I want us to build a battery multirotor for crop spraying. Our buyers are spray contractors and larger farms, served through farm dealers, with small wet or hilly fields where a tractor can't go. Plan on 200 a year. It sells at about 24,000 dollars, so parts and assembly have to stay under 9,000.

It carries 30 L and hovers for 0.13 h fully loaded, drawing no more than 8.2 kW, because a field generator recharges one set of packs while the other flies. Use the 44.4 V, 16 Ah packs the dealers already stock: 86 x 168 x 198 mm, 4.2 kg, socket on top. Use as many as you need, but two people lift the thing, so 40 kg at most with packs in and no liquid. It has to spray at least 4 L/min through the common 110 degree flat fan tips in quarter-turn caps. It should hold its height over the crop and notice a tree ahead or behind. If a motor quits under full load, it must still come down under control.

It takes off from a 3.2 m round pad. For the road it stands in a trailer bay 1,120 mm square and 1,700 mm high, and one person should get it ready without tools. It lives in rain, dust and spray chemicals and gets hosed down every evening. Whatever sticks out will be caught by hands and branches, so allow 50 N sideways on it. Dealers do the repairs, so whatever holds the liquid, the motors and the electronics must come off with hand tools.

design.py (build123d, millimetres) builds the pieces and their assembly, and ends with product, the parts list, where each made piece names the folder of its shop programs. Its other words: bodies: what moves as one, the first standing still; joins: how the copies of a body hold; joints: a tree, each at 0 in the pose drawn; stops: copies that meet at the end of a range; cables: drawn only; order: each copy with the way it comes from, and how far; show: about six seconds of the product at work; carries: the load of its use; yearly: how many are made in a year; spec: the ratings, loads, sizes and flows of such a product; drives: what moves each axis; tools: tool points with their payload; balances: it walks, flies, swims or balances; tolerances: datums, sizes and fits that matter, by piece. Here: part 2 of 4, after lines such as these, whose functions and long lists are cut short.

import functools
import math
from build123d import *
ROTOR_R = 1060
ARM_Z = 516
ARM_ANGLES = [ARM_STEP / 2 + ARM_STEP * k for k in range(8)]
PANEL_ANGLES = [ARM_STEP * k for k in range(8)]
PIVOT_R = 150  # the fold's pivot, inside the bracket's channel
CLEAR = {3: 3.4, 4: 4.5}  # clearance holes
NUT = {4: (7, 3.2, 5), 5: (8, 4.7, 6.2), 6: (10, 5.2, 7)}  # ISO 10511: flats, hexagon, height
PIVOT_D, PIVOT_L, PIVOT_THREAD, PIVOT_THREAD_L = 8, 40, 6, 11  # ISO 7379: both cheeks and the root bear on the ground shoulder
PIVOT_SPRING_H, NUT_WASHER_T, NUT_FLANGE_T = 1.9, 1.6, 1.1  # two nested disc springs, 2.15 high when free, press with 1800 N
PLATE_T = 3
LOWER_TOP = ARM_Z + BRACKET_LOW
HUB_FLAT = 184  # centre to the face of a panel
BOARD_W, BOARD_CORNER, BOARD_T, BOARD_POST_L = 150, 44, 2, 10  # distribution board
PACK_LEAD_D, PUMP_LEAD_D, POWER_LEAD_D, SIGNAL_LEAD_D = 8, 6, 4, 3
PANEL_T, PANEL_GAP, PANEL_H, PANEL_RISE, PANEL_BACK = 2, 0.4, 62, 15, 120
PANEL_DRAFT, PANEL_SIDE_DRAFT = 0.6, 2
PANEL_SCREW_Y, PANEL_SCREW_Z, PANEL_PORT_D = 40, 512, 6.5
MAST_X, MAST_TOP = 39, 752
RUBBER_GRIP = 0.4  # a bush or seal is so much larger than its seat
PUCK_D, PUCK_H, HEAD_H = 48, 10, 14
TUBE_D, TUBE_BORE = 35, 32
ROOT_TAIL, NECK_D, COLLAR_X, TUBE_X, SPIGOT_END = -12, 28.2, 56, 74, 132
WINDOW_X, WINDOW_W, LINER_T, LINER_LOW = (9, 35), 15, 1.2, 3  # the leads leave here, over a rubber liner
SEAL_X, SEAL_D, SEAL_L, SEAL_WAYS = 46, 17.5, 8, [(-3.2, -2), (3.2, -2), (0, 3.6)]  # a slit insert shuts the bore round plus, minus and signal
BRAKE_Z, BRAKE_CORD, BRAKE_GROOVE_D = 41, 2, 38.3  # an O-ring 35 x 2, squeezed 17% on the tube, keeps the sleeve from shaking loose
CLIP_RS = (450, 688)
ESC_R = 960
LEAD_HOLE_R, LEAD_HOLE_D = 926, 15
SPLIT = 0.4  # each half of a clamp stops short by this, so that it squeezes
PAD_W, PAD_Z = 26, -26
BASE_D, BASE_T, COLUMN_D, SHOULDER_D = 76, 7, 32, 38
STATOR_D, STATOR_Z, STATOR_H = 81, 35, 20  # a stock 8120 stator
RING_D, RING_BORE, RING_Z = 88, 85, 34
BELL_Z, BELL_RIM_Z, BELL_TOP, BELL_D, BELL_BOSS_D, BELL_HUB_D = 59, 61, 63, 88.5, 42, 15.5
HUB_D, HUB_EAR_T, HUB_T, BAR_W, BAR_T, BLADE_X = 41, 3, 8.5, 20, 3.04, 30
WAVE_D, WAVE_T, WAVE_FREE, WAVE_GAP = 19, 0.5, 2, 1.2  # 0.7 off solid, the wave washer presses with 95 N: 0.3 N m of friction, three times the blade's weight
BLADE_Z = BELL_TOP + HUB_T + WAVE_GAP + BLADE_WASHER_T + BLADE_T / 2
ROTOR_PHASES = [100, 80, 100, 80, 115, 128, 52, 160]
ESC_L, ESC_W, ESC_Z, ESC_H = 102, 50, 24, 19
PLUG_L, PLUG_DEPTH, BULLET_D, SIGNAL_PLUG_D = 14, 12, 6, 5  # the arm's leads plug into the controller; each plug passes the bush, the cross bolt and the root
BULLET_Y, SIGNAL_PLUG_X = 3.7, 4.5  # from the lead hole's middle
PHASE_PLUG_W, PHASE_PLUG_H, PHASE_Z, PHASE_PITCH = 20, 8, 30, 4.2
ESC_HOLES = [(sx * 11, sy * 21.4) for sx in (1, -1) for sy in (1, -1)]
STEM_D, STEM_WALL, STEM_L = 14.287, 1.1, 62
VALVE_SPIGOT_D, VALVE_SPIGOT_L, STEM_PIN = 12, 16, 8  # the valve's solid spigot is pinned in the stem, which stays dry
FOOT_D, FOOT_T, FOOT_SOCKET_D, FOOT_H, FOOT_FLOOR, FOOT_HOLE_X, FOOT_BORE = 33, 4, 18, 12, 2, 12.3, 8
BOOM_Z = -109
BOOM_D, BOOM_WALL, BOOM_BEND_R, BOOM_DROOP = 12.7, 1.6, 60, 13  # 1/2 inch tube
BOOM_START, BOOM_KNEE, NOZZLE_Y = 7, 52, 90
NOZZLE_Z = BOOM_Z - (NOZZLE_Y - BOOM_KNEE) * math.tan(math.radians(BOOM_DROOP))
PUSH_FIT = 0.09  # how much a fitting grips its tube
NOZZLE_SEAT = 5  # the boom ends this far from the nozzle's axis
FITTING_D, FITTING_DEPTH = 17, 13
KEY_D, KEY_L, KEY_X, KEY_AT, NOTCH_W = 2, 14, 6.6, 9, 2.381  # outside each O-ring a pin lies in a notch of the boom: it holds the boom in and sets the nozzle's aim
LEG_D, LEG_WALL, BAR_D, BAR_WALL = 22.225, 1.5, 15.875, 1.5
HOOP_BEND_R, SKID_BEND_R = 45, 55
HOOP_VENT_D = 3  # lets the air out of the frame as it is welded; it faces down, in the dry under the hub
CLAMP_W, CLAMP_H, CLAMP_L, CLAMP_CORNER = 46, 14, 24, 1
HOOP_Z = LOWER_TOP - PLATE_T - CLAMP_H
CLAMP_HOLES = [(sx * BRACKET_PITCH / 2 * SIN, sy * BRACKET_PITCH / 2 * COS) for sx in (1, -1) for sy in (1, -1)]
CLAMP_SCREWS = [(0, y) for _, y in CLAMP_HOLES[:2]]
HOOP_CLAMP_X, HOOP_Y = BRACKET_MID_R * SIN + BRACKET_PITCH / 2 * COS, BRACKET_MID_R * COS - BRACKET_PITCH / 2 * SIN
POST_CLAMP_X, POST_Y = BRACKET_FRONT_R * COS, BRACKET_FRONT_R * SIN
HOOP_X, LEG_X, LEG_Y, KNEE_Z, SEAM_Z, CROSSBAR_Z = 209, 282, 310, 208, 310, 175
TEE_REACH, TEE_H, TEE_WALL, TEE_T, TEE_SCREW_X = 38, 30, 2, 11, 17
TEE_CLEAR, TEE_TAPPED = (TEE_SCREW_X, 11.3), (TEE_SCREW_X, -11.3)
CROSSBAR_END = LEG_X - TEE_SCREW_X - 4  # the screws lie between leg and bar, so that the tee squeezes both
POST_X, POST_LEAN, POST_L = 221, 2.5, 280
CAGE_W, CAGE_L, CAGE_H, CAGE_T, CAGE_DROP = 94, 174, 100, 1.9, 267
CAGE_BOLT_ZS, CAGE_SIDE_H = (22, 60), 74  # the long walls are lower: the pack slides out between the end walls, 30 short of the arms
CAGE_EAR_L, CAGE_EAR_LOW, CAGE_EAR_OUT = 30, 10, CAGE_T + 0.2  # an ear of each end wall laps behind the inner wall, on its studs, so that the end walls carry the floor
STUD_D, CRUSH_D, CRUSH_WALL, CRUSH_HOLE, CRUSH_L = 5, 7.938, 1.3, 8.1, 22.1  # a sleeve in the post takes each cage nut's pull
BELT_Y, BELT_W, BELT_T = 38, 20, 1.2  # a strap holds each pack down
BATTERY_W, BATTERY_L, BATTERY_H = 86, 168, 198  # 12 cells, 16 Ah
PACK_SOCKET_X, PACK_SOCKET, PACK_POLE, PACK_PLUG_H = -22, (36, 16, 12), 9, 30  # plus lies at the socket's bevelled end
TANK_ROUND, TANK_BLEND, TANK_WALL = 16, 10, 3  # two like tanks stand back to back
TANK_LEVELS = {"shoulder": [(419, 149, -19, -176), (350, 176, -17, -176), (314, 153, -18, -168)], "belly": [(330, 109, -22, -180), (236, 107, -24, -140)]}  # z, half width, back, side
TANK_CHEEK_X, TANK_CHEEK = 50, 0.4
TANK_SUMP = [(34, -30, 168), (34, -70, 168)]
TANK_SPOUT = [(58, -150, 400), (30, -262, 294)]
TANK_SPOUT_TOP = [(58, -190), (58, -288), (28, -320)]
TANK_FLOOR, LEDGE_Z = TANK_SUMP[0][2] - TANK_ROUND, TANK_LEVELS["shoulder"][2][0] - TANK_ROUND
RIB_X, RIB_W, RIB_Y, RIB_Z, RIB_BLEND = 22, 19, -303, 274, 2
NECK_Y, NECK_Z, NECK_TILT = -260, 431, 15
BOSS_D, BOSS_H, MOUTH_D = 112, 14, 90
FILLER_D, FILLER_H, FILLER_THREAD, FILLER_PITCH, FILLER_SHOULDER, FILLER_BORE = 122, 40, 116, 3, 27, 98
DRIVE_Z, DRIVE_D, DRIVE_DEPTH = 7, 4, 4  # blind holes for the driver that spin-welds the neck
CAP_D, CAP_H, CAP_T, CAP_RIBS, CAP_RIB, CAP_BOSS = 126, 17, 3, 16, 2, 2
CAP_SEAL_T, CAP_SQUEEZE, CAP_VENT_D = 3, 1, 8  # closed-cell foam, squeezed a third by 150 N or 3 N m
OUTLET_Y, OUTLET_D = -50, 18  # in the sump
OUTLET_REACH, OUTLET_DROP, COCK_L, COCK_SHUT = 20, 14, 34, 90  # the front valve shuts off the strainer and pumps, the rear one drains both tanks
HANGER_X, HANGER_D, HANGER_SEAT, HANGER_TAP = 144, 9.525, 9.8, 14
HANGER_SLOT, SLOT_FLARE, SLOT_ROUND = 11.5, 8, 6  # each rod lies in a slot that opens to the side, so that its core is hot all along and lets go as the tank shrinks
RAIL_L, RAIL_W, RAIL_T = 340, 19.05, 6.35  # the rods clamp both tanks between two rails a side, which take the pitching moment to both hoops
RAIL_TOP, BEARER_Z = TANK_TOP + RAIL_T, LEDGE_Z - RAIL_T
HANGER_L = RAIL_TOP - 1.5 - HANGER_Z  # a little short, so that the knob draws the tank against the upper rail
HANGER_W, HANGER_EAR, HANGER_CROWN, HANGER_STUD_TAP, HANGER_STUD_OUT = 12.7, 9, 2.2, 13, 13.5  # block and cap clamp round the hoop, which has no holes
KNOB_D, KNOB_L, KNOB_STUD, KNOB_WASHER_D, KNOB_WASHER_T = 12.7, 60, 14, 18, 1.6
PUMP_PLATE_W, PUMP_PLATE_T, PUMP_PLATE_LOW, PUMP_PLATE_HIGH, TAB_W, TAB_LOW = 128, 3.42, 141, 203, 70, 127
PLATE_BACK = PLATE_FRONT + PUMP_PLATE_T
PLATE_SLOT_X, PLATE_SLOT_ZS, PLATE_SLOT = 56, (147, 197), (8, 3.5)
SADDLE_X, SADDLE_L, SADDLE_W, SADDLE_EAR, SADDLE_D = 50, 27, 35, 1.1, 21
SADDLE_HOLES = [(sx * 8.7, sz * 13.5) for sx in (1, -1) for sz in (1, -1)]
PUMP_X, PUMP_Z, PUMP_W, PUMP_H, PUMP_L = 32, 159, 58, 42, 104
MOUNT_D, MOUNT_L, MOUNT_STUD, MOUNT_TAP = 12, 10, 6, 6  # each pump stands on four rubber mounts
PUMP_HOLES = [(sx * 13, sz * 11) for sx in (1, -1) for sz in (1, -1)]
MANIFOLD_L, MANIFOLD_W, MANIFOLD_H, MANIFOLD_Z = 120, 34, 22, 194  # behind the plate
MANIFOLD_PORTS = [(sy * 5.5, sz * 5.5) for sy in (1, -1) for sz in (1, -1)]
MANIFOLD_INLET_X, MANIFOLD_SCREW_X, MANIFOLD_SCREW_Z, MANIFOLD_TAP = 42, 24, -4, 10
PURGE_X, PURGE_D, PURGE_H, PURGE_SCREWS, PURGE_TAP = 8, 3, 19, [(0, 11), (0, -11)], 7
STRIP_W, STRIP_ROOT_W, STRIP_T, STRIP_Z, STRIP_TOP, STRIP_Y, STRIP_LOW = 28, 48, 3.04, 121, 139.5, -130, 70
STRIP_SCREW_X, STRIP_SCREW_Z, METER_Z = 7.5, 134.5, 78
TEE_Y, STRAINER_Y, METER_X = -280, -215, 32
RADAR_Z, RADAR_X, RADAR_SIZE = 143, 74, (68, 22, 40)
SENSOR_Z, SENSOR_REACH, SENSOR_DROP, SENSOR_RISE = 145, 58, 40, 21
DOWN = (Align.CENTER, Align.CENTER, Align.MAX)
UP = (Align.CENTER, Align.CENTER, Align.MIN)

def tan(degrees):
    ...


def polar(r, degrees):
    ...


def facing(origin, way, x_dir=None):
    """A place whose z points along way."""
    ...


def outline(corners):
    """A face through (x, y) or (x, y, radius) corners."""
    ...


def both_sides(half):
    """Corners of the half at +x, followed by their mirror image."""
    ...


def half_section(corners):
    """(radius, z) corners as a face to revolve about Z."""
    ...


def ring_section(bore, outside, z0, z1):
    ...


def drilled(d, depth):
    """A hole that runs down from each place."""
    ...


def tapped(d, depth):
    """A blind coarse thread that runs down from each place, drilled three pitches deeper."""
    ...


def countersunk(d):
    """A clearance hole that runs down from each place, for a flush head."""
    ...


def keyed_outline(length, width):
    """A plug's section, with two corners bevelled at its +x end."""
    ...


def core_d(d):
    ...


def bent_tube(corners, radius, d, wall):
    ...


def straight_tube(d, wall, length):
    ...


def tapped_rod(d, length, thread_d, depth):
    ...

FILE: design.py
def make_nozzle_stem():
    with BuildPart() as stem:
        add(straight_tube(STEM_D, STEM_WALL, STEM_L))
        with Locations(facing((0, 0, STEM_L - STEM_PIN), (0, 1, 0))):
            Hole(KEY_D / 2)
    return stem.part


BOOM_WAY = Vector(0, *polar(1, -BOOM_DROOP))
BOOM_PATH = [(0, BOOM_START, BOOM_Z), (0, BOOM_KNEE, BOOM_Z), tuple(Vector(0, NOZZLE_Y, NOZZLE_Z) - BOOM_WAY * NOZZLE_SEAT)]
BOOM_KEYS = [Pos(BOOM_PATH[0]) * Pos(KEY_X, KEY_AT, 0), Pos(BOOM_PATH[2]) * Rot(-BOOM_DROOP, 0, 0) * Pos(KEY_X, -KEY_AT, 0)]  # z runs along each pin
STEM_END = PAD_Z - FOOT_FLOOR - STEM_L
STEM_KEY = facing((0, 0, STEM_END + STEM_PIN), (0, 1, 0))


def make_nozzle_boom():
    with BuildPart() as boom:
        add(bent_tube(BOOM_PATH, BOOM_BEND_R, BOOM_D, BOOM_WALL))
        with Locations(*BOOM_KEYS):
            Box(KEY_D, NOTCH_W, KEY_L, mode=Mode.SUBTRACT)
    return boom.part


# ================================================================ landing frame
def on_leg(z):
    """The axis of the right front leg, between hoop and knee."""
    top, knee = Vector(HOOP_X, -HOOP_Y, HOOP_Z), Vector(LEG_X, -LEG_Y, KNEE_Z)
    return tuple(top + (knee - top) * ((HOOP_Z - z) / (HOOP_Z - KNEE_Z)))


HOOP_PATH = both_sides([on_leg(SEAM_Z), on_leg(HOOP_Z)])
HOOP_VENT = facing((0, -HOOP_Y, HOOP_Z - LEG_D / 2), (0, 0, -1))
SKID_HALF = [on_leg(SEAM_Z), on_leg(KNEE_Z), (LEG_X, -LEG_Y, LEG_D / 2)]
SKID_PATH = SKID_HALF + [(x, -y, z) for x, y, z in SKID_HALF[::-1]]
POST = Pos(POST_X, 0, HOOP_Z) * Rot(0, -POST_LEAN, 0)  # z runs up the right post
POST_PATH = both_sides([tuple((POST * Pos(0, 0, z)).position) for z in (-POST_L, 0)])
CAGE_AT = POST * Pos(LEG_D / 2, 0, -CAGE_DROP)
POST_HOLES = [Rot(0, 0, a) * CAGE_AT * facing((0, 0, z), (1, 0, 0)) for a in (0, 180) for z in CAGE_BOLT_ZS]


def make_leg_hoop():
    with BuildPart() as hoop:
        add(bent_tube(HOOP_PATH, HOOP_BEND_R, LEG_D, LEG_WALL))
        with Locations(HOOP_VENT):
            drilled(HOOP_VENT_D, LEG_D / 2)
    return hoop.part


def make_skid():
    return bent_tube(SKID_PATH, SKID_BEND_R, LEG_D, LEG_WALL)


def make_crossbar():
    return straight_tube(BAR_D, BAR_WALL, 2 * CROSSBAR_END)


def bar_tee_profile():
    with BuildSketch() as sketch:
        Circle(LEG_D / 2 + TEE_WALL)
        add(outline([(0, 0), (TEE_REACH, 0), (TEE_REACH, TEE_T, 2), (0, TEE_T)]))
        Circle(LEG_D / 2, mode=Mode.SUBTRACT)
        split(bisect_by=Plane.XZ.offset(-SPLIT), keep=Keep.BOTTOM)
    return sketch.sketch


def make_bar_tee():
    with BuildPart() as tee:  # one half: the leg runs along z, the crossbar along x
        extrude(bar_tee_profile(), TEE_H / 2, both=True)
        with Locations(facing((TEE_REACH, 0, 0), (1, 0, 0))):
            drilled(BAR_D, TEE_REACH)
        for (x, z), d in ((TEE_CLEAR, CLEAR[3]), (TEE_TAPPED, 3)):  # each half takes the other's screw
            with Locations(facing((x, TEE_T, z), (0, 1, 0))):
                drilled(d, TEE_T)
    return tee.part


def make_battery_hoop():
    with BuildPart() as hoop:
        add(bent_tube(POST_PATH, HOOP_BEND_R, LEG_D, LEG_WALL))
        with Locations(*POST_HOLES):
            drilled(CRUSH_HOLE, LEG_D)
    return hoop.part


def make_crush_sleeve():
    return straight_tube(CRUSH_D, CRUSH_WALL, CRUSH_L)


def clamp_profile():
    with BuildSketch() as sketch:
        add(outline(both_sides([(CLAMP_W / 2, SPLIT, CLAMP_CORNER), (CLAMP_W / 2, CLAMP_H, CLAMP_CORNER)])))
        Circle(LEG_D / 2, mode=Mode.SUBTRACT)
    return sketch.sketch


def clamp_half(middle_d):
    """The two screws in the middle close the clamp; those that mount it take either diagonal."""
    with BuildPart() as half:
        extrude(Plane.YZ * clamp_profile(), CLAMP_L / 2, both=True)
        with Locations(*CLAMP_HOLES):
            Hole(CLEAR[4] / 2)
        with Locations(*CLAMP_SCREWS):
            Hole(middle_d / 2)
    return half.part


def make_clamp_seat():
    return clamp_half(4)


def make_clamp_cap():
    return clamp_half(CLEAR[4])


def cross_brace(width, height, bar=7):
    """Four windows that leave an X."""
    diagonal = math.degrees(math.atan2(height, width))
    with BuildSketch() as sketch:
        Rectangle(width, height)
        for angle in (diagonal, -diagonal):
            Rectangle(2 * width, bar, rotation=angle, mode=Mode.SUBTRACT)
        fillet(sketch.vertices(), 2.5)
    return sketch.sketch


def cage_wall(side):
    """Windows of the "end", "outer" or "inner" wall: x from its middle, y from the cage's underside."""
    width, high, places = {"end": (72, 64, [0]), "outer": (72, 50, [-40, 40]), "inner": (104, 50, [0])}[side]
    with BuildSketch() as sketch:
        with Locations(*[(x, 15 + high / 2) for x in places]):
            add(cross_brace(width, high))
        if side == "end":
            with Locations((0, CAGE_H - 12)):
                SlotOverall(width - 14, 5)
    return sketch.sketch


def cage_floor():
    with BuildSketch() as sketch:
        with Locations((0, 40), (0, -40)):
            add(cross_brace(62, 62, 9))
    return sketch.sketch


CAGE_CORNER = 2 * CAGE_T + 0.5  # each wall ends this far from the corner
CAGE_BACK = CAGE_W / 2 + CAGE_EAR_OUT  # from the cage's middle to the posts
CAGE_HOLES = [facing((-CAGE_BACK, s * POST_Y, z), (-1, 0, 0)) for s in (1, -1) for z in CAGE_BOLT_ZS]


def make_battery_cage():
    t, end, edge = CAGE_T, CAGE_L / 2, CAGE_CORNER - CAGE_W / 2
    ear = Pos(0, 0, CAGE_EAR_LOW) * outline([(edge, end), (-CAGE_BACK, end, 2 * t), (-CAGE_BACK, end - CAGE_EAR_L), (t - CAGE_BACK, end - CAGE_EAR_L), (t - CAGE_BACK, end - t, t), (edge, end - t)])

    def trough(width):
        return outline(both_sides([(width / 2, 0, 2 * t), (width / 2, CAGE_H), (width / 2 - t, CAGE_H), (width / 2 - t, t, t)]))

    with BuildPart() as cage:
        extrude(Plane.XZ * trough(CAGE_W), CAGE_L / 2 - CAGE_CORNER, both=True)
        extrude(Plane.YZ * trough(CAGE_L), CAGE_W / 2 - CAGE_CORNER, both=True)
        for plane, side in ((Plane.XZ.offset(CAGE_L / 2), "end"), (Plane.XZ.offset(-CAGE_L / 2), "end"), (Plane.YZ.offset(CAGE_W / 2), "outer"), (Plane.YZ.offset(-CAGE_W / 2), "inner")):
            extrude(plane * cage_wall(side), 2 * t, both=True, mode=Mode.SUBTRACT)
        extrude(cage_floor(), 2 * t, both=True, mode=Mode.SUBTRACT)
        with Locations(*[(s * CAGE_W / 2, 0, CAGE_SIDE_H) for s in (1, -1)]):
            Box(3 * t, CAGE_L, CAGE_H, align=UP, mode=Mode.SUBTRACT)
        extrude([ear, ear.mirror(Plane.XZ)], CAGE_SIDE_H - CAGE_EAR_LOW, dir=(0, 0, 1))
        with Locations(*CAGE_HOLES):
            drilled(STUD_D, CAGE_EAR_OUT + t)
    return cage.part


# ================================================================ tank
NECK_AT = Pos(0, NECK_Y, NECK_Z) * Rot(NECK_TILT, 0, 0)
FILLER_HOLES = [facing((*polar(FILLER_D / 2, a), DRIVE_Z), (*polar(1, a), 0)) for a in (45, 135, 225, 315)]
BOSS_TAPER = NECK_TILT + 2


def tank_lumps():
    def level(z, half, back, side):
        return [(half, back, z), (half, side, z), (TANK_CHEEK_X, side - TANK_CHEEK * (half - TANK_CHEEK_X), z)]

    shoulder, belly = ([p for row in TANK_LEVELS[name] for p in level(*row)] for name in ("shoulder", "belly"))
    top = [(x, y, NECK_Z - TANK_ROUND / math.cos(math.radians(NECK_TILT)) + (y - NECK_Y) * tan(NECK_TILT)) for x, y in TANK_SPOUT_TOP]
    return shoulder, belly + TANK_SUMP + top + TANK_SPOUT


def hanger_slots(inset):
    r, reach = HANGER_SLOT / 2 + inset, 70
    x, y = polar(r, 90 + SLOT_FLARE)
    with BuildSketch() as sketch:
        with Locations((HANGER_X, -HOOP_Y)):
            Circle(r)
            Polygon((x, y), (x, -y), (x + reach, -y - reach * tan(SLOT_FLARE)), (x + reach, y + reach * tan(SLOT_FLARE)), align=None)
        mirror(about=Plane.YZ)
    return sketch.sketch


@functools.cache
def tank_body(inset=0):
    """The moulded outside of the front tank, or with inset the room inside it."""
    lumps = []
    for corners in tank_lumps():
        with BuildPart() as lump:
            ConvexPolyhedron([(s * x, y, z) for x, y, z in corners for s in (1, -1)], align=None)
            offset(amount=TANK_ROUND - inset)
        lumps.append(lump.part)
    with BuildPart() as body:
        add(lumps)
        fillet([e for e in body.edges() if sum(lump.shell().distance_to(e @ 0.5) < 1e-3 for lump in lumps) > 1], TANK_BLEND + inset)
        plain, ribs = body.part, []
        for s in (1, -1):  # two ribs under the spout
            with BuildPart() as rib:
                with BuildSketch(Plane.XY.offset(RIB_Z + inset)):
                    with Locations((s * RIB_X, RIB_Y + 35)):
                        RectangleRounded(RIB_W - 2 * inset, 70 - 2 * inset, 6.5 - inset)
                extrude(amount=90, taper=-1)
                fillet(rib.edges().group_by(Axis.Z)[0], 6 - inset)
            ribs.append(rib.part)
        roots = [e for e in body.edges() if e.center().Y < -200 and abs(abs(e.center().X) - RIB_X) < RIB_W and all(s.shell().distance_to(p) < 1e-3 for p in [e @ 0.5] for s in (plain, ribs[p.X < 0]))]
        fillet(roots, RIB_BLEND + inset)
        r, top = BOSS_D / 2 - inset / math.cos(math.radians(BOSS_TAPER)), BOSS_H - inset
        with Locations(NECK_AT * Pos(0, 0, -6)):  # the filler's boss tapers, so that it leaves the mould upward
            Cone(r + 6 * tan(BOSS_TAPER), r - top * tan(BOSS_TAPER), top + 6, align=UP)
        uncut = body.part
        slots = extrude(hanger_slots(inset), HOOP_Z, mode=Mode.SUBTRACT)
        fillet([e for e in body.edges() if abs(e.center().Y + HOOP_Y) < 25 and all(min(shell.distance_to(e @ 0.5) for shell in s.shells()) < 1e-3 for s in (uncut, slots))], SLOT_ROUND - inset)
    return body.part


def make_tank():
    with BuildPart() as tank:
        add(tank_body())
        add(tank_body(TANK_WALL), mode=Mode.SUBTRACT)
        with Locations(NECK_AT * Pos(0, 0, BOSS_H + 1)):
            drilled(MOUTH_D, TANK_WALL + 2)
        with Locations((0, OUTLET_Y, TANK_FLOOR + 2 * TANK_WALL)):
            drilled(OUTLET_D, 3 * TANK_WALL)
    return tank.part


def filler_profile():
    thread, relief, r = FILLER_THREAD / 2, FILLER_THREAD / 2 - 2.2, BOSS_D / 2 + 0.05
    outside = [(FILLER_D / 2, 0), (FILLER_D / 2, FILLER_SHOULDER - 5), (relief, FILLER_SHOULDER - 5), (relief, FILLER_SHOULDER + 1), (thread, FILLER_SHOULDER + 1), (thread, FILLER_H - 2), (thread - 2, FILLER_H)]
    return outside, [(FILLER_BORE / 2 + 4, FILLER_H), (FILLER_BORE / 2 + 4, BOSS_H + 8), (FILLER_BORE / 2, BOSS_H + 4), (FILLER_BORE / 2, BOSS_H), (r - BOSS_H * tan(BOSS_TAPER), BOSS_H), (r, 0)]


def make_filler_neck():
    with BuildPart() as neck:
        revolve(half_section(sum(filler_profile(), [])), Axis.Z)
        with Locations(*FILLER_HOLES):
            drilled(DRIVE_D, DRIVE_DEPTH)
    return neck.part


CAP_Z = FILLER_H + CAP_SEAL_T - CAP_SQUEEZE + CAP_T - CAP_H


def cap_profile():
    crest, depth = CAP_D / 2 + CAP_RIB, CAP_H - CAP_T
    outside = [(crest, 0), (crest, CAP_H - 1.5), (crest - 1.5, CAP_H), (15, CAP_H), (14, CAP_H + CAP_BOSS), (CAP_VENT_D / 2, CAP_H + CAP_BOSS)]
    return outside, [(CAP_VENT_D / 2, depth), (FILLER_THREAD / 2 + 0.2, depth), (FILLER_THREAD / 2 + 0.2, depth - 4.15), (FILLER_THREAD / 2, depth - 4.15), (FILLER_THREAD / 2, 0)]


def cap_grip():
    with BuildSketch() as sketch:
        Circle(CAP_D / 2 + CAP_RIB)
        with PolarLocations(CAP_D / 2 + 12, CAP_RIBS):
            Circle(12, mode=Mode.SUBTRACT)
    return sketch.sketch


def make_tank_cap():
    with BuildPart() as cap:
        revolve(half_section(sum(cap_profile(), [])), Axis.Z)
        extrude(cap_grip(), 2 * CAP_H, both=True, mode=Mode.INTERSECT)
    return cap.part


def cap_seal_outline():
    with BuildSketch() as sketch:
        Circle(cap_profile()[1][1][0] + RUBBER_GRIP / 2)
        Circle(FILLER_BORE / 2 + 1, mode=Mode.SUBTRACT)
    return sketch.sketch


def make_cap_seal():
    with BuildPart() as seal:
        extrude(cap_seal_outline(), CAP_SEAL_T)
    return seal.part


def make_hanger_rod():
    return tapped_rod(HANGER_D, HANGER_L, 6, HANGER_TAP)


def hanger_block_profile():
    """From the hoop's axis down to the rail."""
    with BuildSketch() as sketch:
        add(outline(both_sides([(CLAMP_W / 2, -SPLIT, CLAMP_CORNER), (CLAMP_W / 2, RAIL_TOP - HOOP_Z, CLAMP_CORNER)])))
        Circle(LEG_D / 2, mode=Mode.SUBTRACT)
    return sketch.sketch


def make_hanger_block():
    with BuildPart() as block:  # the hoop runs along its z
        extrude(hanger_block_profile(), HANGER_W / 2, both=True)
        with Locations(*[facing((x, 0, 0), (0, 1, 0)) for _, x in CLAMP_SCREWS]):
            Hole(CLEAR[4] / 2)
        with Locations(facing((0, RAIL_TOP - HOOP_Z, 0), (0, -1, 0))):
            tapped(6, HANGER_STUD_TAP)
    return block.part


def hanger_cap_profile():
    with BuildSketch() as sketch:
        Circle(LEG_D / 2 + HANGER_CROWN)
        add(outline(both_sides([(CLAMP_W / 2, 0), (CLAMP_W / 2, HANGER_EAR, CLAMP_CORNER)])))
        fillet(sketch.vertices().filter_by(lambda v: abs(v.Y - HANGER_EAR) < 0.01 and abs(v.X) < LEG_D / 2), 5)
        Circle(LEG_D / 2, mode=Mode.SUBTRACT)
        split(bisect_by=Plane.XZ.offset(-SPLIT), keep=Keep.BOTTOM)
    return sketch.sketch


def make_hanger_cap():
    with BuildPart() as cap:
        extrude(hanger_cap_profile(), HANGER_W / 2, both=True)
        with Locations(*[facing((x, 0, 0), (0, 1, 0)) for _, x in CLAMP_SCREWS]):
            Hole(2)
    return cap.part


RAIL_SCREWS = [(0, s * HOOP_Y + y) for s in (1, -1) for _, y in CLAMP_SCREWS]


def make_tank_rail():
    with BuildPart() as rail:
        Box(RAIL_W, RAIL_L, RAIL_T, align=UP)
        with Locations((0, HOOP_Y), (0, -HOOP_Y)):
            Hole(HANGER_SEAT / 2)
        with Locations(*[facing((*p, 0), (0, 0, -1)) for p in RAIL_SCREWS]):
            countersunk(4)
    return rail.part


def knob_profile():
    r = KNOB_D / 2
    return [(r - 1, -KNOB_L), (r, 1 - KNOB_L), (r, 0), (2.3, 0), (2.3, 2), (3, 2), (3, KNOB_STUD - 0.8), (2.2, KNOB_STUD)]


def make_hanger_knob():
    with BuildPart() as knob:  # knurled, with an M6 stud
        revolve(half_section([(0, -KNOB_L), *knob_profile(), (0, KNOB_STUD)]), Axis.Z)
    return knob.part


# ================================================================ pump unit and sensors
SADDLE_SCREWS = [(s * SADDLE_X + x, CROSSBAR_Z + z) for s in (1, -1) for x, z in SADDLE_HOLES]
PUMP_SCREWS = [(s * PUMP_X + x, PUMP_Z + z) for s in (1, -1) for x, z in PUMP_HOLES]
MANIFOLD_SCREWS = [(s * MANIFOLD_SCREW_X, MANIFOLD_Z + MANIFOLD_SCREW_Z) for s in (1, -1)]
STRIP_SCREWS = [(s * STRIP_SCREW_X, STRIP_SCREW_Z) for s in (1, -1)]


def pump_plate_outline():
    with BuildSketch() as sketch:
        add(outline(both_sides([(PUMP_PLATE_W / 2, PUMP_PLATE_HIGH, 2), (PUMP_PLATE_W / 2, PUMP_PLATE_LOW, 2), (TAB_W / 2, PUMP_PLATE_LOW, 2), (TAB_W / 2, TAB_LOW, 2)])))
        with Locations(*MANIFOLD_SCREWS):
            Circle(CLEAR[4] / 2, mode=Mode.SUBTRACT)
        with Locations(*[(s * PLATE_SLOT_X, z) for s in (1, -1) for z in PLATE_SLOT_ZS]):
            SlotOverall(*PLATE_SLOT, mode=Mode.SUBTRACT)
    return sketch.sketch


def make_pump_plate():
    with BuildPart() as plate:  # its y is the height above the floor
        extrude(pump_plate_outline(), PUMP_PLATE_T)
        with Locations(*SADDLE_SCREWS, *STRIP_SCREWS):
            Hole(1.5)
        with Locations(*[(*p, PUMP_PLATE_T) for p in PUMP_SCREWS]):
            countersunk(4)
    return plate.part


def saddle_profile():
    foot = SPLIT - BAR_D / 2
    with BuildSketch() as sketch:
        Circle(SADDLE_D / 2)
        split(bisect_by=Plane.XZ, keep=Keep.BOTTOM)
        add(outline(both_sides([(SADDLE_W / 2, SADDLE_EAR, 1), (SADDLE_W / 2, foot, 0.5), (BAR_D / 2, foot, 0.5), (BAR_D / 2, 0)])))
        Circle(BAR_D / 2, mode=Mode.SUBTRACT)
    return sketch.sketch


def make_bar_saddle():
    with BuildPart() as saddle:
        extrude(Plane.YZ * saddle_profile(), SADDLE_L / 2, both=True)
        with Locations(*SADDLE_HOLES):
            Hole(CLEAR[3] / 2)
    return saddle.part


OUTLET_DEPTH, BLEED_DEPTH, INLET_DEPTH = 27, MANIFOLD_L / 2 - PURGE_X + PURGE_D, 26
PORT_THREAD = {6: 6, 12: 8}  # length of the fittings' threads; each seals by the O-ring under its shoulder
PORT_TAP = {d: length + 1.5 for d, length in PORT_THREAD.items()}
BLEED = MANIFOLD_PORTS[1]  # on each side this outlet runs on to its own seat of the purge valve; 10 of metal part the two circuits
PURGE_PORTS = [(s * PURGE_X, BLEED[0]) for s in (1, -1)]


def make_manifold():
    with BuildPart() as block:  # each half feeds four arms
        Box(MANIFOLD_L, MANIFOLD_W, MANIFOLD_H)
        fillet(block.edges().filter_by(Axis.Z), 2)
        for s in (1, -1):
            for port in MANIFOLD_PORTS:
                with Locations(facing((s * MANIFOLD_L / 2, *port), (s, 0, 0))):
                    drilled(6, PORT_TAP[6])
                    drilled(5, BLEED_DEPTH if port == BLEED else OUTLET_DEPTH)
            with Locations(facing((s * MANIFOLD_INLET_X, MANIFOLD_W / 2, 0), (0, 1, 0))):
                drilled(12, PORT_TAP[12])
                drilled(core_d(12), INLET_DEPTH)
            with Locations(facing((s * MANIFOLD_SCREW_X, -MANIFOLD_W / 2, MANIFOLD_SCREW_Z), (0, -1, 0))):
                tapped(4, MANIFOLD_TAP)
        with Locations(*[(*p, MANIFOLD_H / 2) for p in PURGE_PORTS]):
            drilled(PURGE_D, MANIFOLD_H / 2 - BLEED[1])
        with Locations(*[(*p, MANIFOLD_H / 2) for p in PURGE_SCREWS]):
            tapped(3, PURGE_TAP)
    return block.part


STRIP_HOLES = [(s * STRIP_SCREW_X, y) for s in (1, -1) for y in (TEE_Y, STRAINER_Y)]


STRIP_PLAN = [(STRIP_ROOT_W / 2, PLATE_BACK - 50), (STRIP_ROOT_W / 2, PLATE_BACK + 2 * STRIP_T), (STRIP_W / 2, STRIP_Y - STRIP_T), (STRIP_W / 2, STRIP_Y + 80)]


def make_filter_strip():
    t = STRIP_T
    side = [(PLATE_BACK, STRIP_TOP), (PLATE_BACK, STRIP_Z, 2 * t), (STRIP_Y, STRIP_Z, t), (STRIP_Y, STRIP_LOW),
            (STRIP_Y + t, STRIP_LOW), (STRIP_Y + t, STRIP_Z + t, 2 * t), (PLATE_BACK + t, STRIP_Z + t, t), (PLATE_BACK + t, STRIP_TOP)]
    with BuildPart() as strip:
        extrude(Plane.YZ * outline(side), STRIP_ROOT_W / 2, both=True)
        extrude(outline(both_sides(STRIP_PLAN)), STRIP_TOP, mode=Mode.INTERSECT)  # wide at the root, where a knock bends it most
        with Locations(*STRIP_HOLES):
            Hole(CLEAR[3] / 2)
        with Locations(*[facing((s * STRIP_SCREW_X, 0, z), (0, 1, 0)) for s in (1, -1) for z in (STRIP_SCREW_Z, METER_Z)]):
            Hole(CLEAR[3] / 2, 400)
    return strip.part


RECEIVER_HOLES = [CLAMP_HOLES[0], CLAMP_HOLES[3]]
RADAR_HOLES = [(RADAR_X + s * 22, -8) for s in (1, -1)]


def leg_seat():
    """The half clamp of a printed bracket: the leg runs along z, and the seat lies toward -y."""
    with BuildPart() as seat:
        extrude(Rot(0, 0, 180) * clamp_profile(), CLAMP_L / 2, both=True)
        with Locations(*[facing((y, 0, x), (0, 1, 0)) for x, y in CLAMP_SCREWS]):
            drilled(3.3, CLAMP_H + 1)
    return seat.part


def make_radar_bracket():
    with BuildPart() as bracket:
        add(leg_seat())
        side = [(CLAMP_W / 2 - 1, CLAMP_L / 2), (RADAR_X + 30, CLAMP_L / 2 - 4, 4), (RADAR_X + 30, -24, 4), (RADAR_X - 30, -24, 4), (CLAMP_W / 2 - 1, -CLAMP_L / 2)]
        extrude(Plane.XZ.offset(CLAMP_H - 6) * outline(side), 6)
        with Locations(*[facing((x, 0, z), (0, 1, 0)) for x, z in RADAR_HOLES]):
            Hole(CLEAR[4] / 2, 30)
    return bracket.part


UNIT_HOLES = [(0, 13), (0, -13)]
SENSOR_HOLES = [(SENSOR_REACH + x, y - CLAMP_H / 2) for x, y in UNIT_HOLES]


def make_sensor_arm():
    with BuildPart() as arm:
        add(leg_seat())
        r, low = SENSOR_REACH, 4 - SENSOR_DROP
        side = [(CLAMP_W / 2 - 1, 6), (r - 6, 6, 3), (r - 6, SENSOR_RISE, 2), (r + 6, SENSOR_RISE, 2), (r + 6, low), (r - 6, low), (r - 6, -6, 3), (CLAMP_W / 2 - 1, -6)]
        extrude(Plane.XZ.offset(1.5) * outline(side), CLAMP_H - 3)
        with BuildSketch(Plane.XY.offset(low)):
            with Locations((r, -CLAMP_H / 2)):
                RectangleRounded(20, 38, 5)
        extrude(amount=-4)
        with Locations(*[(x, y, low) for x, y in SENSOR_HOLES]):
            drilled(CLEAR[4], 4)
    return arm.part

# ================================================================ bought parts
def make_screw(head, d, length):
    """ISO 4762 "cap", ISO 7380 "button", or a pan-head "tapping" screw."""
    across, high = {"cap": ({3: 5.5, 4: 7, 8: 13}.get(d), d), "button": (1.9 * d if d < 6 else 10.5, 0.55 * d), "tapping": (round(1.9 * d, 1), 0.83 * d)}[head]
    crown = {"cap": [(0.5, 0.9), (0.45, 1)], "button": [(0.5, 0.15), (0.45, 0.4), (0.33, 0.78), (0.2, 1)], "tapping": [(0.5, 0.58), (0.33, 1)]}[head]
    tip = [(0.1 * d, -length), (d / 2, 0.8 * d - length)] if head == "tapping" else [(0.38 * d, -length), (d / 2, 0.12 * d - length)]
    with BuildPart() as screw:
        revolve(half_section([(0, -length), *tip, (d / 2, 0), (across / 2, 0), *[(across * r, high * z) for r, z in crown], (0, high)]), Axis.Z)
        with BuildSketch(Plane.XY.offset(high)):
            if head == "tapping":
                Rectangle(0.9 * d, 0.2 * d)
                Rectangle(0.2 * d, 0.9 * d)
            else:
                RegularPolygon(d * (0.4 if head == "cap" else 0.32), 6, major_radius=False)
        extrude(amount=-0.55 * high, mode=Mode.SUBTRACT)
    return screw.part


def make_flush_screw(d, length, head=True):
    """ISO 10642, or without a head ISO 4026."""
    crown = [(d / 2, -0.62 * d), (1.12 * d, 0)] if head else [(d / 2, 0)]
    with BuildPart() as screw:
        revolve(half_section([(0, -length), (0.4 * d, -length), (d / 2, 0.1 * d - length), *crown, (0, 0)]), Axis.Z)
        with BuildSketch():
            RegularPolygon(d * (0.31 if head else 0.25), 6, major_radius=False)
        extrude(amount=-0.5 * d, mode=Mode.SUBTRACT)
    return screw.part


def make_pivot_bolt():
    r, thread_r, tip = PIVOT_D / 2 - 0.01, PIVOT_THREAD / 2, -PIVOT_L - PIVOT_THREAD_L
    with BuildPart() as bolt:
        revolve(half_section([(0, tip), (thread_r - 0.6, tip), (thread_r, tip + 0.6), (thread_r, -PIVOT_L), (r, -PIVOT_L), (r, 0), (6.5, 0), (6.5, 5), (6, 5.5), (0, 5.5)]), Axis.Z)
        with BuildSketch(Plane.XY.offset(5.5)):
            RegularPolygon(2, 6, major_radius=False)
        extrude(amount=-3.3, mode=Mode.SUBTRACT)
    return bolt.part


def make_pivot_spring():
    with BuildPart() as spring:
        revolve(half_section([(4.1, 0.1), (8, 0), (8, PIVOT_SPRING_H - 0.1), (4.1, PIVOT_SPRING_H)]), Axis.Z)
    return spring.part


def make_pivot_nut():
    with BuildPart() as nut:
        add(make_locknut(PIVOT_THREAD))
        revolve(ring_section(PIVOT_THREAD, 14.2, 0, NUT_FLANGE_T), Axis.Z)
    return nut.part


def make_dowel(d, length):
    with BuildPart() as pin:
        Cylinder(d / 2, length, align=UP)
        chamfer(pin.edges().filter_by(GeomType.CIRCLE), 0.1 * d)
    return pin.part


def make_blade_wave_washer():
    rise = WAVE_GAP - WAVE_T
    with BuildPart() as washer:  # as it sits in its gap
        with BuildSketch(Plane.XZ):
            with BuildLine():
                lower, upper = (ThreePointArc((-WAVE_D / 2, z), (0, z + rise), (WAVE_D / 2, z)) for z in (0, WAVE_T))
                Line(lower @ 0, upper @ 0)
                Line(lower @ 1, upper @ 1)
            make_face()
        extrude(amount=WAVE_D, both=True)
        revolve(ring_section(10.5, WAVE_D - 0.02, -1, WAVE_FREE), Axis.Z, mode=Mode.INTERSECT)
    return washer.part


def make_locknut(d):
    flats, hexagon, high = NUT[d]
    with BuildPart() as nut:
        with BuildSketch():
            RegularPolygon(flats / 2, 6, major_radius=False)
        extrude(amount=hexagon)
        revolve(half_section([(0, hexagon), (0.47 * flats, hexagon), (0.4 * flats, high), (0, high)]), Axis.Z)
        Hole(d / 2)
    return nut.part


def make_ring(bore, outside, width):
    """A washer, or one ring of a bearing."""
    with BuildPart() as ring:
        revolve(ring_section(bore, outside, 0, width), Axis.Z)
    return ring.part


def make_o_ring():
    with BuildPart() as ring:
        Torus((TUBE_D + BRAKE_CORD) / 2, BRAKE_CORD / 2)
    return ring.part


def make_stud():
    with BuildPart() as stud:  # its head is clinched flush into the sheet
        revolve(half_section([(0, 0), (STUD_D / 2, 0), (STUD_D / 2, 34.4), (1.9, 35), (0, 35)]), Axis.Z)
    return stud.part


def make_window_liner():
    length = WINDOW_X[1] - WINDOW_X[0]
    with BuildPart() as liner:  # flush with the neck
        with BuildSketch(Plane.XY.offset(LINER_LOW)):
            with Locations((sum(WINDOW_X) / 2, 0)):
                SlotOverall(length, WINDOW_W)
                SlotOverall(length - 2 * LINER_T, WINDOW_W - 2 * LINER_T, mode=Mode.SUBTRACT)
        extrude(amount=NECK_D)
        Cylinder(NECK_D / 2, 2 * COLLAR_X, rotation=(0, 90, 0), mode=Mode.INTERSECT)
    return liner.part


def make_lead_seal():
    with BuildPart() as seal:
        Cylinder(SEAL_D / 2, SEAL_L, align=UP)
        for p, d in zip(SEAL_WAYS, (POWER_LEAD_D, POWER_LEAD_D, SIGNAL_LEAD_D)):
            with Locations(p):
                Hole(d / 2)
    return seal.part


def make_keyed_plug(length, width, high):
    with BuildPart() as plug:
        extrude(keyed_outline(length, width), high)
        chamfer(plug.edges().group_by(Axis.Z)[0] + plug.edges().group_by(Axis.Z)[-1], 0.6)
    return plug.part


def make_standoff():
    with BuildPart() as post:
        with BuildSketch():
            RegularPolygon(2.75, 6, major_radius=False)
        extrude(amount=BOARD_POST_L)
        Hole(1.5)
    return post.part


def make_stator():
    with BuildPart() as stator:  # 36 wound teeth on a hub with air ways
        revolve(ring_section(COLUMN_D + 0.06, STATOR_D, STATOR_Z, STATOR_Z + STATOR_H), Axis.Z)
        revolve(half_section([(26, STATOR_Z - 2, 1.5), (38, STATOR_Z - 2, 1.5), (38, STATOR_Z + STATOR_H + 2.5, 2), (26, STATOR_Z + STATOR_H + 2.5, 2)]), Axis.Z)
        with BuildSketch():
            with PolarLocations(STATOR_D / 2, 36):
                Rectangle(22, 1.5)
            with PolarLocations(22.3, 16):
                Circle(3)
        extrude(amount=BELL_TOP, mode=Mode.SUBTRACT)
    return stator.part


def make_magnet_ring():
    r, magnets = RING_D / 2, STATOR_D / 2 + 0.5
    with BuildPart() as ring:
        revolve(half_section([(RING_BORE / 2, RING_Z), (r - 0.5, RING_Z), (r, RING_Z + 0.5), (r, BELL_Z - 2), (r - 0.6, BELL_Z - 1.5), (r, BELL_Z - 1), (r, BELL_RIM_Z), (RING_BORE / 2, BELL_RIM_Z),
                              (RING_BORE / 2, STATOR_Z + STATOR_H), (magnets, STATOR_Z + STATOR_H), (magnets, STATOR_Z), (RING_BORE / 2, STATOR_Z)]), Axis.Z)
    return ring.part


BULLETS = [Pos(LEAD_HOLE_R - ESC_R, s * BULLET_Y, PLUG_DEPTH - PLUG_L) for s in (1, -1)]
SIGNAL_PLUGS = [Pos(LEAD_HOLE_R - ESC_R + s * SIGNAL_PLUG_X, 0, PLUG_DEPTH - PLUG_L) for s in (1, -1)]
PHASE_PLUG = Pos(ESC_L / 2 - PLUG_DEPTH, 0, PHASE_Z - ESC_Z) * Plane.YZ.location


def make_motor_controller():
    with BuildPart() as esc:
        Box(ESC_L, ESC_W, ESC_H, align=UP)
        fillet(esc.edges().filter_by(Axis.X).group_by(Axis.Z)[-1], 4)
        with Locations(*[(x, 0, ESC_H) for x in (*range(-45, -15, 5), *range(25, 50, 5))]):  # fins
            Box(2.6, ESC_W, 4, align=DOWN, mode=Mode.SUBTRACT)
        with Locations((3, 0, ESC_H)):
            Box(32, 34, 1, align=DOWN, mode=Mode.SUBTRACT)
        with Locations(*ESC_HOLES):
            Cylinder(1.5, 7, align=UP, mode=Mode.SUBTRACT)
        for places, d in ((BULLETS, BULLET_D), (SIGNAL_PLUGS, SIGNAL_PLUG_D)):  # sockets: a pin for plus and a sleeve for minus; lamp and signal
            with Locations(*places):
                Cylinder(d / 2, PLUG_L, align=UP, mode=Mode.SUBTRACT)
        extrude(PHASE_PLUG * keyed_outline(PHASE_PLUG_W, PHASE_PLUG_H), PLUG_L, mode=Mode.SUBTRACT)
    return esc.part


def make_lamp():
    with BuildPart() as lamp:
        revolve(half_section([(0, -8), (TUBE_BORE / 2 - 0.1, -8), (TUBE_BORE / 2 - 0.1, 0), (19, 0), (19, 4), (17, 4), (16.5, 13, 2), (13, 16.5, 1), (11.5, 15), (8, 19, 5), (0, 19)]), Axis.Z)
    return lamp.part


VALVE_INLET, VALVE_WAY = Vector(-17, 0, BOOM_Z + 20), Vector(-1, 0, 1.2).normalized()


def make_drip_valve():
    z, spigot, top = BOOM_Z, VALVE_SPIGOT_D / 2, STEM_END + VALVE_SPIGOT_L
    reach = BOOM_START + FITTING_DEPTH
    with BuildPart() as valve:
        revolve(half_section([(0, z - 34), (4, z - 34), (4, z - 32), (9, z - 31), (9, z - 28), (6, z - 27), (11, z - 22), (11, z - 12), (9, z - 10), (9, z + 11), (7.5, z + 14),
                              (7.5, STEM_END), (spigot, STEM_END), (spigot, top - 0.5), (spigot - 0.5, top), (0, top)]), Axis.Z)
        with Locations(Pos(0, 0, z) * Rot(90, 0, 0)):
            Cylinder(FITTING_D / 2, 2 * reach)
        with Locations(facing(VALVE_INLET, VALVE_WAY)):
            Cylinder(5, 22, align=DOWN)
            drilled(6, 8)
            drilled(4, 26)
        with Locations(*[facing((0, s * reach, z), (0, s, 0)) for s in (1, -1)]):
            drilled(BOOM_D - PUSH_FIT, FITTING_DEPTH)
            drilled(7, reach)
        with Locations(STEM_KEY, BOOM_KEYS[0], Rot(0, 0, 180) * BOOM_KEYS[0]):
            Cylinder(KEY_D / 2 - 0.02, KEY_L + 1, mode=Mode.SUBTRACT)
    return valve.part


def make_nozzle_body():
    reach = NOZZLE_SEAT + FITTING_DEPTH
    with BuildPart() as body:
        revolve(half_section([(0, 7.5), (4, 7.5), (7, 4), (7, -15), (6, -15), (6, -22), (0, -22)]), Axis.Z)
        with Locations(facing(-BOOM_WAY * reach, -BOOM_WAY)):
            Cylinder(FITTING_D / 2, FITTING_DEPTH + 2, align=DOWN)
            drilled(BOOM_D - PUSH_FIT, FITTING_DEPTH)
            drilled(6, reach + 2)
        with Locations(Pos(0, -NOZZLE_Y, -NOZZLE_Z) * BOOM_KEYS[1]):
            Cylinder(KEY_D / 2 - 0.02, KEY_L + 1, mode=Mode.SUBTRACT)
        drilled(6, 22)
    return body.part


def make_nozzle_cap():
    with BuildPart() as cap:  # quarter-turn cap with its 110 degree fan tip
        revolve(half_section([(6, -15), (7.5, -15), (10, -18), (10, -27), (8, -30), (4.5, -30), (3.5, -34), (0.5, -34), (0.5, -30), (3, -27), (3, -22), (6, -22)]), Axis.Z)
        with BuildSketch(Plane.XY.offset(-29)):
            with Locations((0, 10), (0, -10)):
                RectangleRounded(5, 6, 1.5)
        extrude(amount=8)
        with Locations((0, 0, -34)):
            Box(1, 8, 3, mode=Mode.SUBTRACT)
    return cap.part


def make_hose_coupler():
    with BuildPart() as coupler:
        revolve(half_section([(3, -13), (5, -13), (5, -3), (4, -2), (4, 2), (5, 3), (5, 13), (3, 13)]), Axis.Z)
    return coupler.part


def make_lead_tie():
    with BuildPart() as tie:
        revolve(ring_section(PUMP_LEAD_D, 11, -4, 4), Axis.Z)
        with GridLocations(13, 0, 2, 1):
            Box(5, 5, 8)
    return tie.part


def make_lead_plug():
    r = PUMP_LEAD_D / 2
    with BuildPart() as plug:  # a keyed, sealed pair in line
        revolve(half_section([(r, -30), (5, -30), (6, -20), (6, -4), (7, -4), (7, 4), (6, 4), (6, 20), (4, 30), (r, 30)]), Axis.Z)
    return plug.part


def make_grommet(d, holes, hole_d):
    """A rubber bush whose bead snaps under the plate."""
    r = d / 2
    with BuildPart() as grommet:
        revolve(half_section([(0, -4.5), (r - 0.5, -4.5), (r + 0.7, -PLATE_T), (r, -PLATE_T), (r, 0), (r + 1.5, 0), (r + 1.5, 1.2), (0, 1.2)]), Axis.Z)
        with Locations(*holes):
            Hole(hole_d / 2)
    return grommet.part


def make_tube_plug():
    r, bore = LEG_D / 2, LEG_D / 2 - LEG_WALL
    with BuildPart() as plug:
        revolve(half_section([(0, -1.5), (r - 0.8, -1.5), (r, -0.7), (r, 0), (bore - 1, 0), (bore - 1, 10), (bore - 2.2, 10), (bore - 2.2, 0), (0, 0)]), Axis.Z)
        for z in (3, 6, 9):  # fins, which the tube bends back
            revolve(ring_section(2 * bore - 3, 2 * bore + 0.7, z, z + 0.6), Axis.Z)
        for angle in (0, 90):  # slits let the shank close
            Box(LEG_D, 1.5, 10, rotation=(0, 0, angle), align=UP, mode=Mode.SUBTRACT)
    return plug.part


def make_battery_strap():
    cage, pack, top = CAGE_W / 2, BATTERY_W / 2, CAGE_T + BATTERY_H
    corners = [(cage, 0, 2 * CAGE_T), (cage, CAGE_SIDE_H), (pack, top - 2.5), (pack - 2.5, top), (2.5 - pack, top), (-pack, top - 2.5), (-cage, CAGE_SIDE_H), (-cage, 0, 2 * CAGE_T)]
    with BuildPart() as strap:  # round the cage and over the pack
        with BuildSketch(Plane.XZ):
            add(outline(corners))
            offset(amount=BELT_T)
            add(outline(corners), mode=Mode.SUBTRACT)
        extrude(amount=BELT_W / 2, both=True)
    return strap.part


PACK_PLUG = Pos(PACK_SOCKET_X, 0, BATTERY_H - PACK_SOCKET[2]) * Rot(0, 0, -90)


def make_battery():
    with BuildPart() as pack:
        Box(BATTERY_W, BATTERY_L, BATTERY_H, align=UP)
        fillet(pack.edges().filter_by(Axis.Z), 5)
        chamfer(pack.edges().group_by(Axis.Z)[-1] + pack.edges().group_by(Axis.Z)[0], 2.5)
        with BuildSketch(Plane.XY.offset(BATTERY_H - 23)):  # seam of the cover
            Rectangle(BATTERY_W + 2, BATTERY_L + 2)
            RectangleRounded(BATTERY_W - 2, BATTERY_L - 2, 4, mode=Mode.SUBTRACT)
        extrude(amount=1.5, mode=Mode.SUBTRACT)
        for s in (1, -1):  # ribbed grips on both ends
            with BuildSketch(Plane.XZ.offset(s * BATTERY_L / 2)):
                with Locations((0, 90)):
                    RectangleRounded(BATTERY_W - 22, 130, 8)
                with Locations(*[(0, z) for z in range(100, 145, 10)]):
                    SlotOverall(40, 3.5, mode=Mode.SUBTRACT)
            extrude(amount=1.5, both=True, mode=Mode.SUBTRACT)
        with Locations((0, -45, BATTERY_H)):  # lifting recess
            Box(50, 30, 14, align=DOWN, mode=Mode.SUBTRACT)
        extrude(PACK_PLUG * keyed_outline(*PACK_SOCKET[:2]), PACK_SOCKET[2], mode=Mode.SUBTRACT)
    return pack.part


def make_case(length, width, high, radius=3):
    """A sealed plug or electronic unit, standing on its base."""
    with BuildPart() as case:
        Box(length, width, high, align=UP)
        fillet(case.edges().filter_by(Axis.Z), radius)
        chamfer(case.edges().group_by(Axis.Z)[-1], radius / 3)
    return case.part


def make_flight_controller():
    with BuildPart() as unit:
        add(make_case(46, 94, 16))
        with Locations((0, 0, 16)):
            add(make_case(38, 38, 20))
        with Locations(*[(x, s * y, 16) for s in (1, -1) for x in (-11, 11) for y in (27, 38)]):  # a socket for each arm
            Box(14, 5, 5, align=DOWN, mode=Mode.SUBTRACT)
    return unit.part


def make_arm_plug():
    with BuildPart() as plug:  # XT60 pair: the socket on the board and the arm's plug in it
        extrude(keyed_outline(15.6, 8.2), 20)
        with Locations((0, 0, 8)):
            Box(16.6, 9, 0.6, mode=Mode.SUBTRACT)
            Box(14, 7, 0.6)
    return plug.part


def make_gnss_antenna():
    with BuildPart() as puck:
        revolve(half_section([(0, 0), (PUCK_D / 2 - 2, 0), (PUCK_D / 2, 2), (PUCK_D / 2, 4.5), (PUCK_D / 2 - 0.6, 5), (PUCK_D / 2, 5.5), (PUCK_D / 2, PUCK_H, 2), (0, PUCK_H)]), Axis.Z)
    return puck.part


CAMERA_R = 146


def make_camera():
    lean = PANEL_RISE / (HUB_FLAT - PANEL_BACK)
    with BuildPart() as camera:  # its foot follows the nose panel's roof
        extrude(Plane.XZ * outline([(12, -12 * lean), (12, 27, 2), (-12, 27, 2), (-12, 12 * lean)]), 20, both=True)
        with Locations(facing((12, 0, 14), (1, 0, 0))):
            Cylinder(8, 7, align=UP)
        with Locations((3, 0, 28)):  # hood, and the screws of the front cover
            Box(26, 43, 4, align=DOWN)
        with Locations(*[facing((12, s * 15, z), (1, 0, 0)) for s in (1, -1) for z in (3, 20)]):
            Cylinder(2, 1, align=UP)
        with Locations(facing((19, 0, 14), (1, 0, 0))):
            drilled(11, 1.5)
    return camera.part


def make_whip_antenna():
    with BuildPart() as whip:  # x runs out through the panel
        with Locations(facing((-5, 0, 0), (1, 0, 0))):
            Cylinder(PANEL_PORT_D / 2, 5, align=UP)
        with Locations(facing((0, 0, 0), (1, 0, 0))):
            Cylinder(4.5, 5, align=UP)
        with Locations((7, 0, 18)):
            Cylinder(4, 42, align=DOWN)
    return whip.part


def make_tank_outlet():
    with BuildPart() as outlet:  # spin-welded into the sump, with a mesh dome inside
        revolve(half_section([(0, 16), (5, 16), (OUTLET_D / 2, 11), (OUTLET_D / 2, 0), (15, 0), (15, -3), (8, -3), (8, -22), (0, -22)]), Axis.Z)
        with Locations(Pos(0, 0, -OUTLET_DROP) * Rot(90, 0, 0)):
            Cylinder(7, 2 * OUTLET_REACH)
            Hole(4, OUTLET_REACH)
        with Locations((0, 0, 16)):
            drilled(7, 30)
    return outlet.part


SPINDLE = facing((0, 0, 15), (0, -1, 0), (0, 0, 1))


def make_ball_valve():
    with BuildPart() as valve:  # its stem plugs into the tank's outlet
        revolve(half_section([(0, -8), (4, -8), (4, 0), (7, 0), (7, 3), (9, 5), (9, 25), (7, 27), (7, COCK_L), (4, COCK_L), (4, COCK_L - 10), (0, COCK_L - 10)]), Axis.Z)
        with Locations(SPINDLE * Pos(0, 0, 11)):
            Cylinder(8.5, 11, align=DOWN)
            drilled(9.04, 16.5)
            with Locations((5, -5), (-5, 5)):  # the lever's stops
                Cylinder(1, 4, align=UP)
        Hole(3.25)
    return valve.part


def make_valve_lever():
    with BuildPart() as lever:
        with Locations((0, 0, 12)):
            Cylinder(4.5, 17.5, align=DOWN)
        with BuildSketch(Plane.XY.offset(12)):
            SlotCenterPoint((10, 0), (0, 0), 8)
        extrude(amount=7)
        Cylinder(3.25, 10, rotation=(0, 90, 0), mode=Mode.SUBTRACT)
    return lever.part


def make_vent_valve():
    r, low = CAP_VENT_D / 2, -CAP_T - CAP_BOSS
    with BuildPart() as valve:  # snaps into the cap; its lips let air in at 5 mbar, hold the liquid, and let vapour out at 100 mbar
        revolve(half_section([(2, 1), (r + 2, 1), (r + 2, 0), (r, 0), (r, low), (r + 0.7, low), (r - 0.5, low - 1.5), (0.6, low - 7), (0, low - 7), (0, low - 6), (2, low - 1)]), Axis.Z)
    return valve.part


def make_tie_mount():
    with BuildPart() as mount:
        revolve(half_section([(0, 0), (3.5, 0), (3.5, 1), (2, 1), (2, 2.5), (3.5, 2.5), (3, 3.5), (0, 3.5)]), Axis.Z)
    return mount.part


def make_drain_plug():
    with BuildPart() as plug:
        revolve(half_section([(0, -8), (4, -8), (4, 0), (7, 0), (7, 6), (0, 6)]), Axis.Z)
    return plug.part


PUMP_INLET, PUMP_OUTLET = Vector(-PUMP_W / 2 - 8, 0, 88), Vector(0, 0, PUMP_L + 8)


def make_pump():
    with BuildPart() as pump:  # z runs from the motor's flange to the diaphragm head
        for z, depth in ((0, 8), (60, 14), (75, PUMP_L - 75)):
            with BuildSketch(Plane.XY.offset(z)):
                RectangleRounded(PUMP_W, PUMP_H, 6)
            extrude(amount=depth)
        Cylinder(PUMP_H / 2 - 1, PUMP_L, align=UP)
        for port, way in ((PUMP_INLET, (-1, 0, 0)), (PUMP_OUTLET, (0, 0, 1))):
            with Locations(facing(port, way)):
                Cylinder(7, 10, align=DOWN)
                drilled(8, 12)
        with Locations((0, 0, 72)):
            drilled(27, 60)
        with Locations((0, 0, 78)):
            drilled(6.05, 72)
        with Locations(*PUMP_HOLES):
            Cylinder(2, 8, align=UP, mode=Mode.SUBTRACT)
    return pump.part


def make_pump_mount():
    with BuildPart() as mount:
        Cylinder(MOUNT_D / 2, MOUNT_L, align=UP)
        Cylinder(2, MOUNT_L + MOUNT_STUD, align=UP)
        Cylinder(2, MOUNT_TAP, align=UP, mode=Mode.SUBTRACT)
    return mount.part


def make_pump_rotor():
    with BuildPart() as rotor:  # magnet rotor and the eccentric that works the diaphragm
        revolve(half_section([(0, 6), (3, 6), (3, 14), (13, 14), (13, 54), (3, 54), (3, 78), (0, 78)]), Axis.Z)
        with Locations((1.5, 0, 66)):
            Cylinder(9, 8)
    return rotor.part


def make_push_fitting(thread, body, length, bore):
    with BuildPart() as fitting:
        revolve(half_section([(bore / 2, -PORT_THREAD[thread]), (thread / 2, -PORT_THREAD[thread]), (thread / 2, 0), (body / 2, 0), (body / 2, length - 3), (body / 2 - 1.5, length - 3), (body / 2 - 1.5, length - 1.5),
                              (body / 2, length - 1.5), (body / 2, length), (bore / 2 + 1.5, length), (bore / 2 + 1.5, 4), (bore / 2, 4)]), Axis.Z)
    return fitting.part


def make_purge_valve():
    with BuildPart() as valve:  # one coil lifts two seats, each on its own O-ring; they share only the drain
        revolve(half_section([(0, 0), (16, 0), (16, 3), (15, 3), (15, 4), (16, 4), (16, PURGE_H, 2), (5, PURGE_H), (4, PURGE_H + 2), (0, PURGE_H + 2)]), Axis.Z)
        with Locations(*PURGE_PORTS):
            Cylinder(PURGE_D / 2, 4, align=UP, mode=Mode.SUBTRACT)
        with Locations(*PURGE_SCREWS):
            Hole(CLEAR[3] / 2)
    return valve.part


def strip_unit(length, inlets):
    """A barrel along x that hangs under the filter strip by two screws, with ports toward y."""
    with BuildPart() as unit:
        with Locations(Pos(0, 0, -9) * Rot(0, 90, 0)):
            Cylinder(8, length)
        Box(24, 10, 9, align=DOWN)
        with Locations(*[facing((x, s * 20, -9), (0, s, 0)) for x, s in inlets]):
            Cylinder(7, 20, align=DOWN)
            drilled(7, 20)
        with Locations((STRIP_SCREW_X, 0), (-STRIP_SCREW_X, 0)):
            drilled(3, 4.6)
    return unit.part


STRAINER_INLET_X = 28


def make_strainer():
    with BuildPart() as strainer:
        add(strip_unit(90, [(0, -1), (STRAINER_INLET_X, 1)]))
        with Locations(Pos(0, 0, -9) * Rot(0, 90, 0)):
            Hole(4, 40)
    return strainer.part


def make_tee():
    with BuildPart() as tee:
        add(strip_unit(56, [(0, 1)]))
        with Locations(Pos(0, 0, -9) * Rot(0, 90, 0)):
            Hole(4, 30)
    return tee.part


METER_PORTS = [Vector(15, s * 8, 18) for s in (1, -1)]


def make_flowmeter():
    with BuildPart() as meter:  # its lug points to -x
        revolve(half_section([(0, -26), (12.5, -26), (13, -10), (16, -8), (16, 8), (14, 10), (0, 10)]), Axis.Z)
        with Locations((-METER_X / 2 - 5, 0, 0)):
            Box(METER_X - 12, 6, 12)
        with Locations(facing((STRIP_SCREW_X - METER_X, 0, 0), (0, 1, 0))):
            Hole(1.5, 4)
        for port in METER_PORTS:
            with Locations((0, port.Y, 8)):
                Cylinder(7, 18, align=UP)
            with Locations(facing(port, (1, 0, 0))):
                Cylinder(6.5, 15, align=DOWN)
                Cylinder(7.7, 2.5, align=DOWN)  # release collar
                drilled(8, 15)
    return meter.part


UNIT_TAP = 8


def sealed_unit(length, width, high, holes, face=0):
    """A sealed box with M4 holes in its base, and a raised face if it is a radar."""
    with BuildPart() as unit:
        add(make_case(length, width, high - face))
        if face:
            with Locations((0, 0, high - face)):
                add(make_case(length - 7, width - 7, face, 2))
        with Locations(*holes):
            Cylinder(2, UNIT_TAP, align=UP, mode=Mode.SUBTRACT)
    return unit.part


def make_receiver():
    with BuildPart() as receiver:
        add(sealed_unit(46, 46, 18, RECEIVER_HOLES))
        with Locations((8, 0, 18)):
            Cylinder(3, 8, align=UP)
        with Locations((8, 0, 24)):
            Cylinder(5, 5, align=UP)
    return receiver.part


# ================================================================ places
X, Y, Z = Vector(1, 0, 0), Vector(0, 1, 0), Vector(0, 0, 1)
FLIP = Rot(180, 0, 0)
ALONG_X = Plane.YZ.location  # a piece's z along x, its y upward
TWICE = [Rot(0, 0, 0), Rot(0, 0, 180)]
ARMS = [Rot(0, 0, a) * Pos(PIVOT_R, 0, ARM_Z) for a in ARM_ANGLES]
PODS = [arm * Pos(ROTOR_R - PIVOT_R, 0, 0) for arm in ARMS]
ESCS = [arm * Pos(ESC_R - PIVOT_R, 0, 0) for arm in ARMS]
ROTORS = [pod * Rot(0, 0, phase - a) for pod, phase, a in zip(PODS, ROTOR_PHASES, ARM_ANGLES)]
BLADES = [[rotor * turn * Pos(BLADE_X, 0, BLADE_Z) for turn in TWICE] for rotor in ROTORS]
CLIPS = [arm * Pos(r - PIVOT_R, 0, 0) * TWICE[k % 2] * ALONG_X for k, arm in enumerate(ARMS) for r in CLIP_RS]
NOZZLES = [pod * turn * Pos(0, NOZZLE_Y, NOZZLE_Z) for pod in PODS for turn in TWICE]
NOZZLE_PINS = [pod * key * Pos(0, 0, -KEY_L / 2) for pod in PODS for key in (STEM_KEY, *[turn * key for turn in TWICE for key in BOOM_KEYS])]
COUPLER_AT, COUPLER_WAY = Vector(-55, 0, -48), Vector(1, 0, -0.7).normalized()
PANELS = [Rot(0, 0, a) * Pos(0, 0, LOWER_TOP) for a in PANEL_ANGLES]
PANEL_FACE = HUB_FLAT - (PANEL_SCREW_Z - LOWER_TOP) * tan(PANEL_DRAFT)
WHIPS = [Rot(0, 0, a) * Pos(PANEL_FACE + 0.05, 0, PANEL_SCREW_Z) for a in (225, 315)]
CAMERA_AT = Rot(0, 0, -90) * Pos(CAMERA_R, 0, LOWER_TOP + PANEL_H + (HUB_FLAT - CAMERA_R) * PANEL_RISE / (HUB_FLAT - PANEL_BACK))
MASTS = [Pos(s * MAST_X, 0, 0) * Rot(0, 0, 90) for s in (1, -1)]
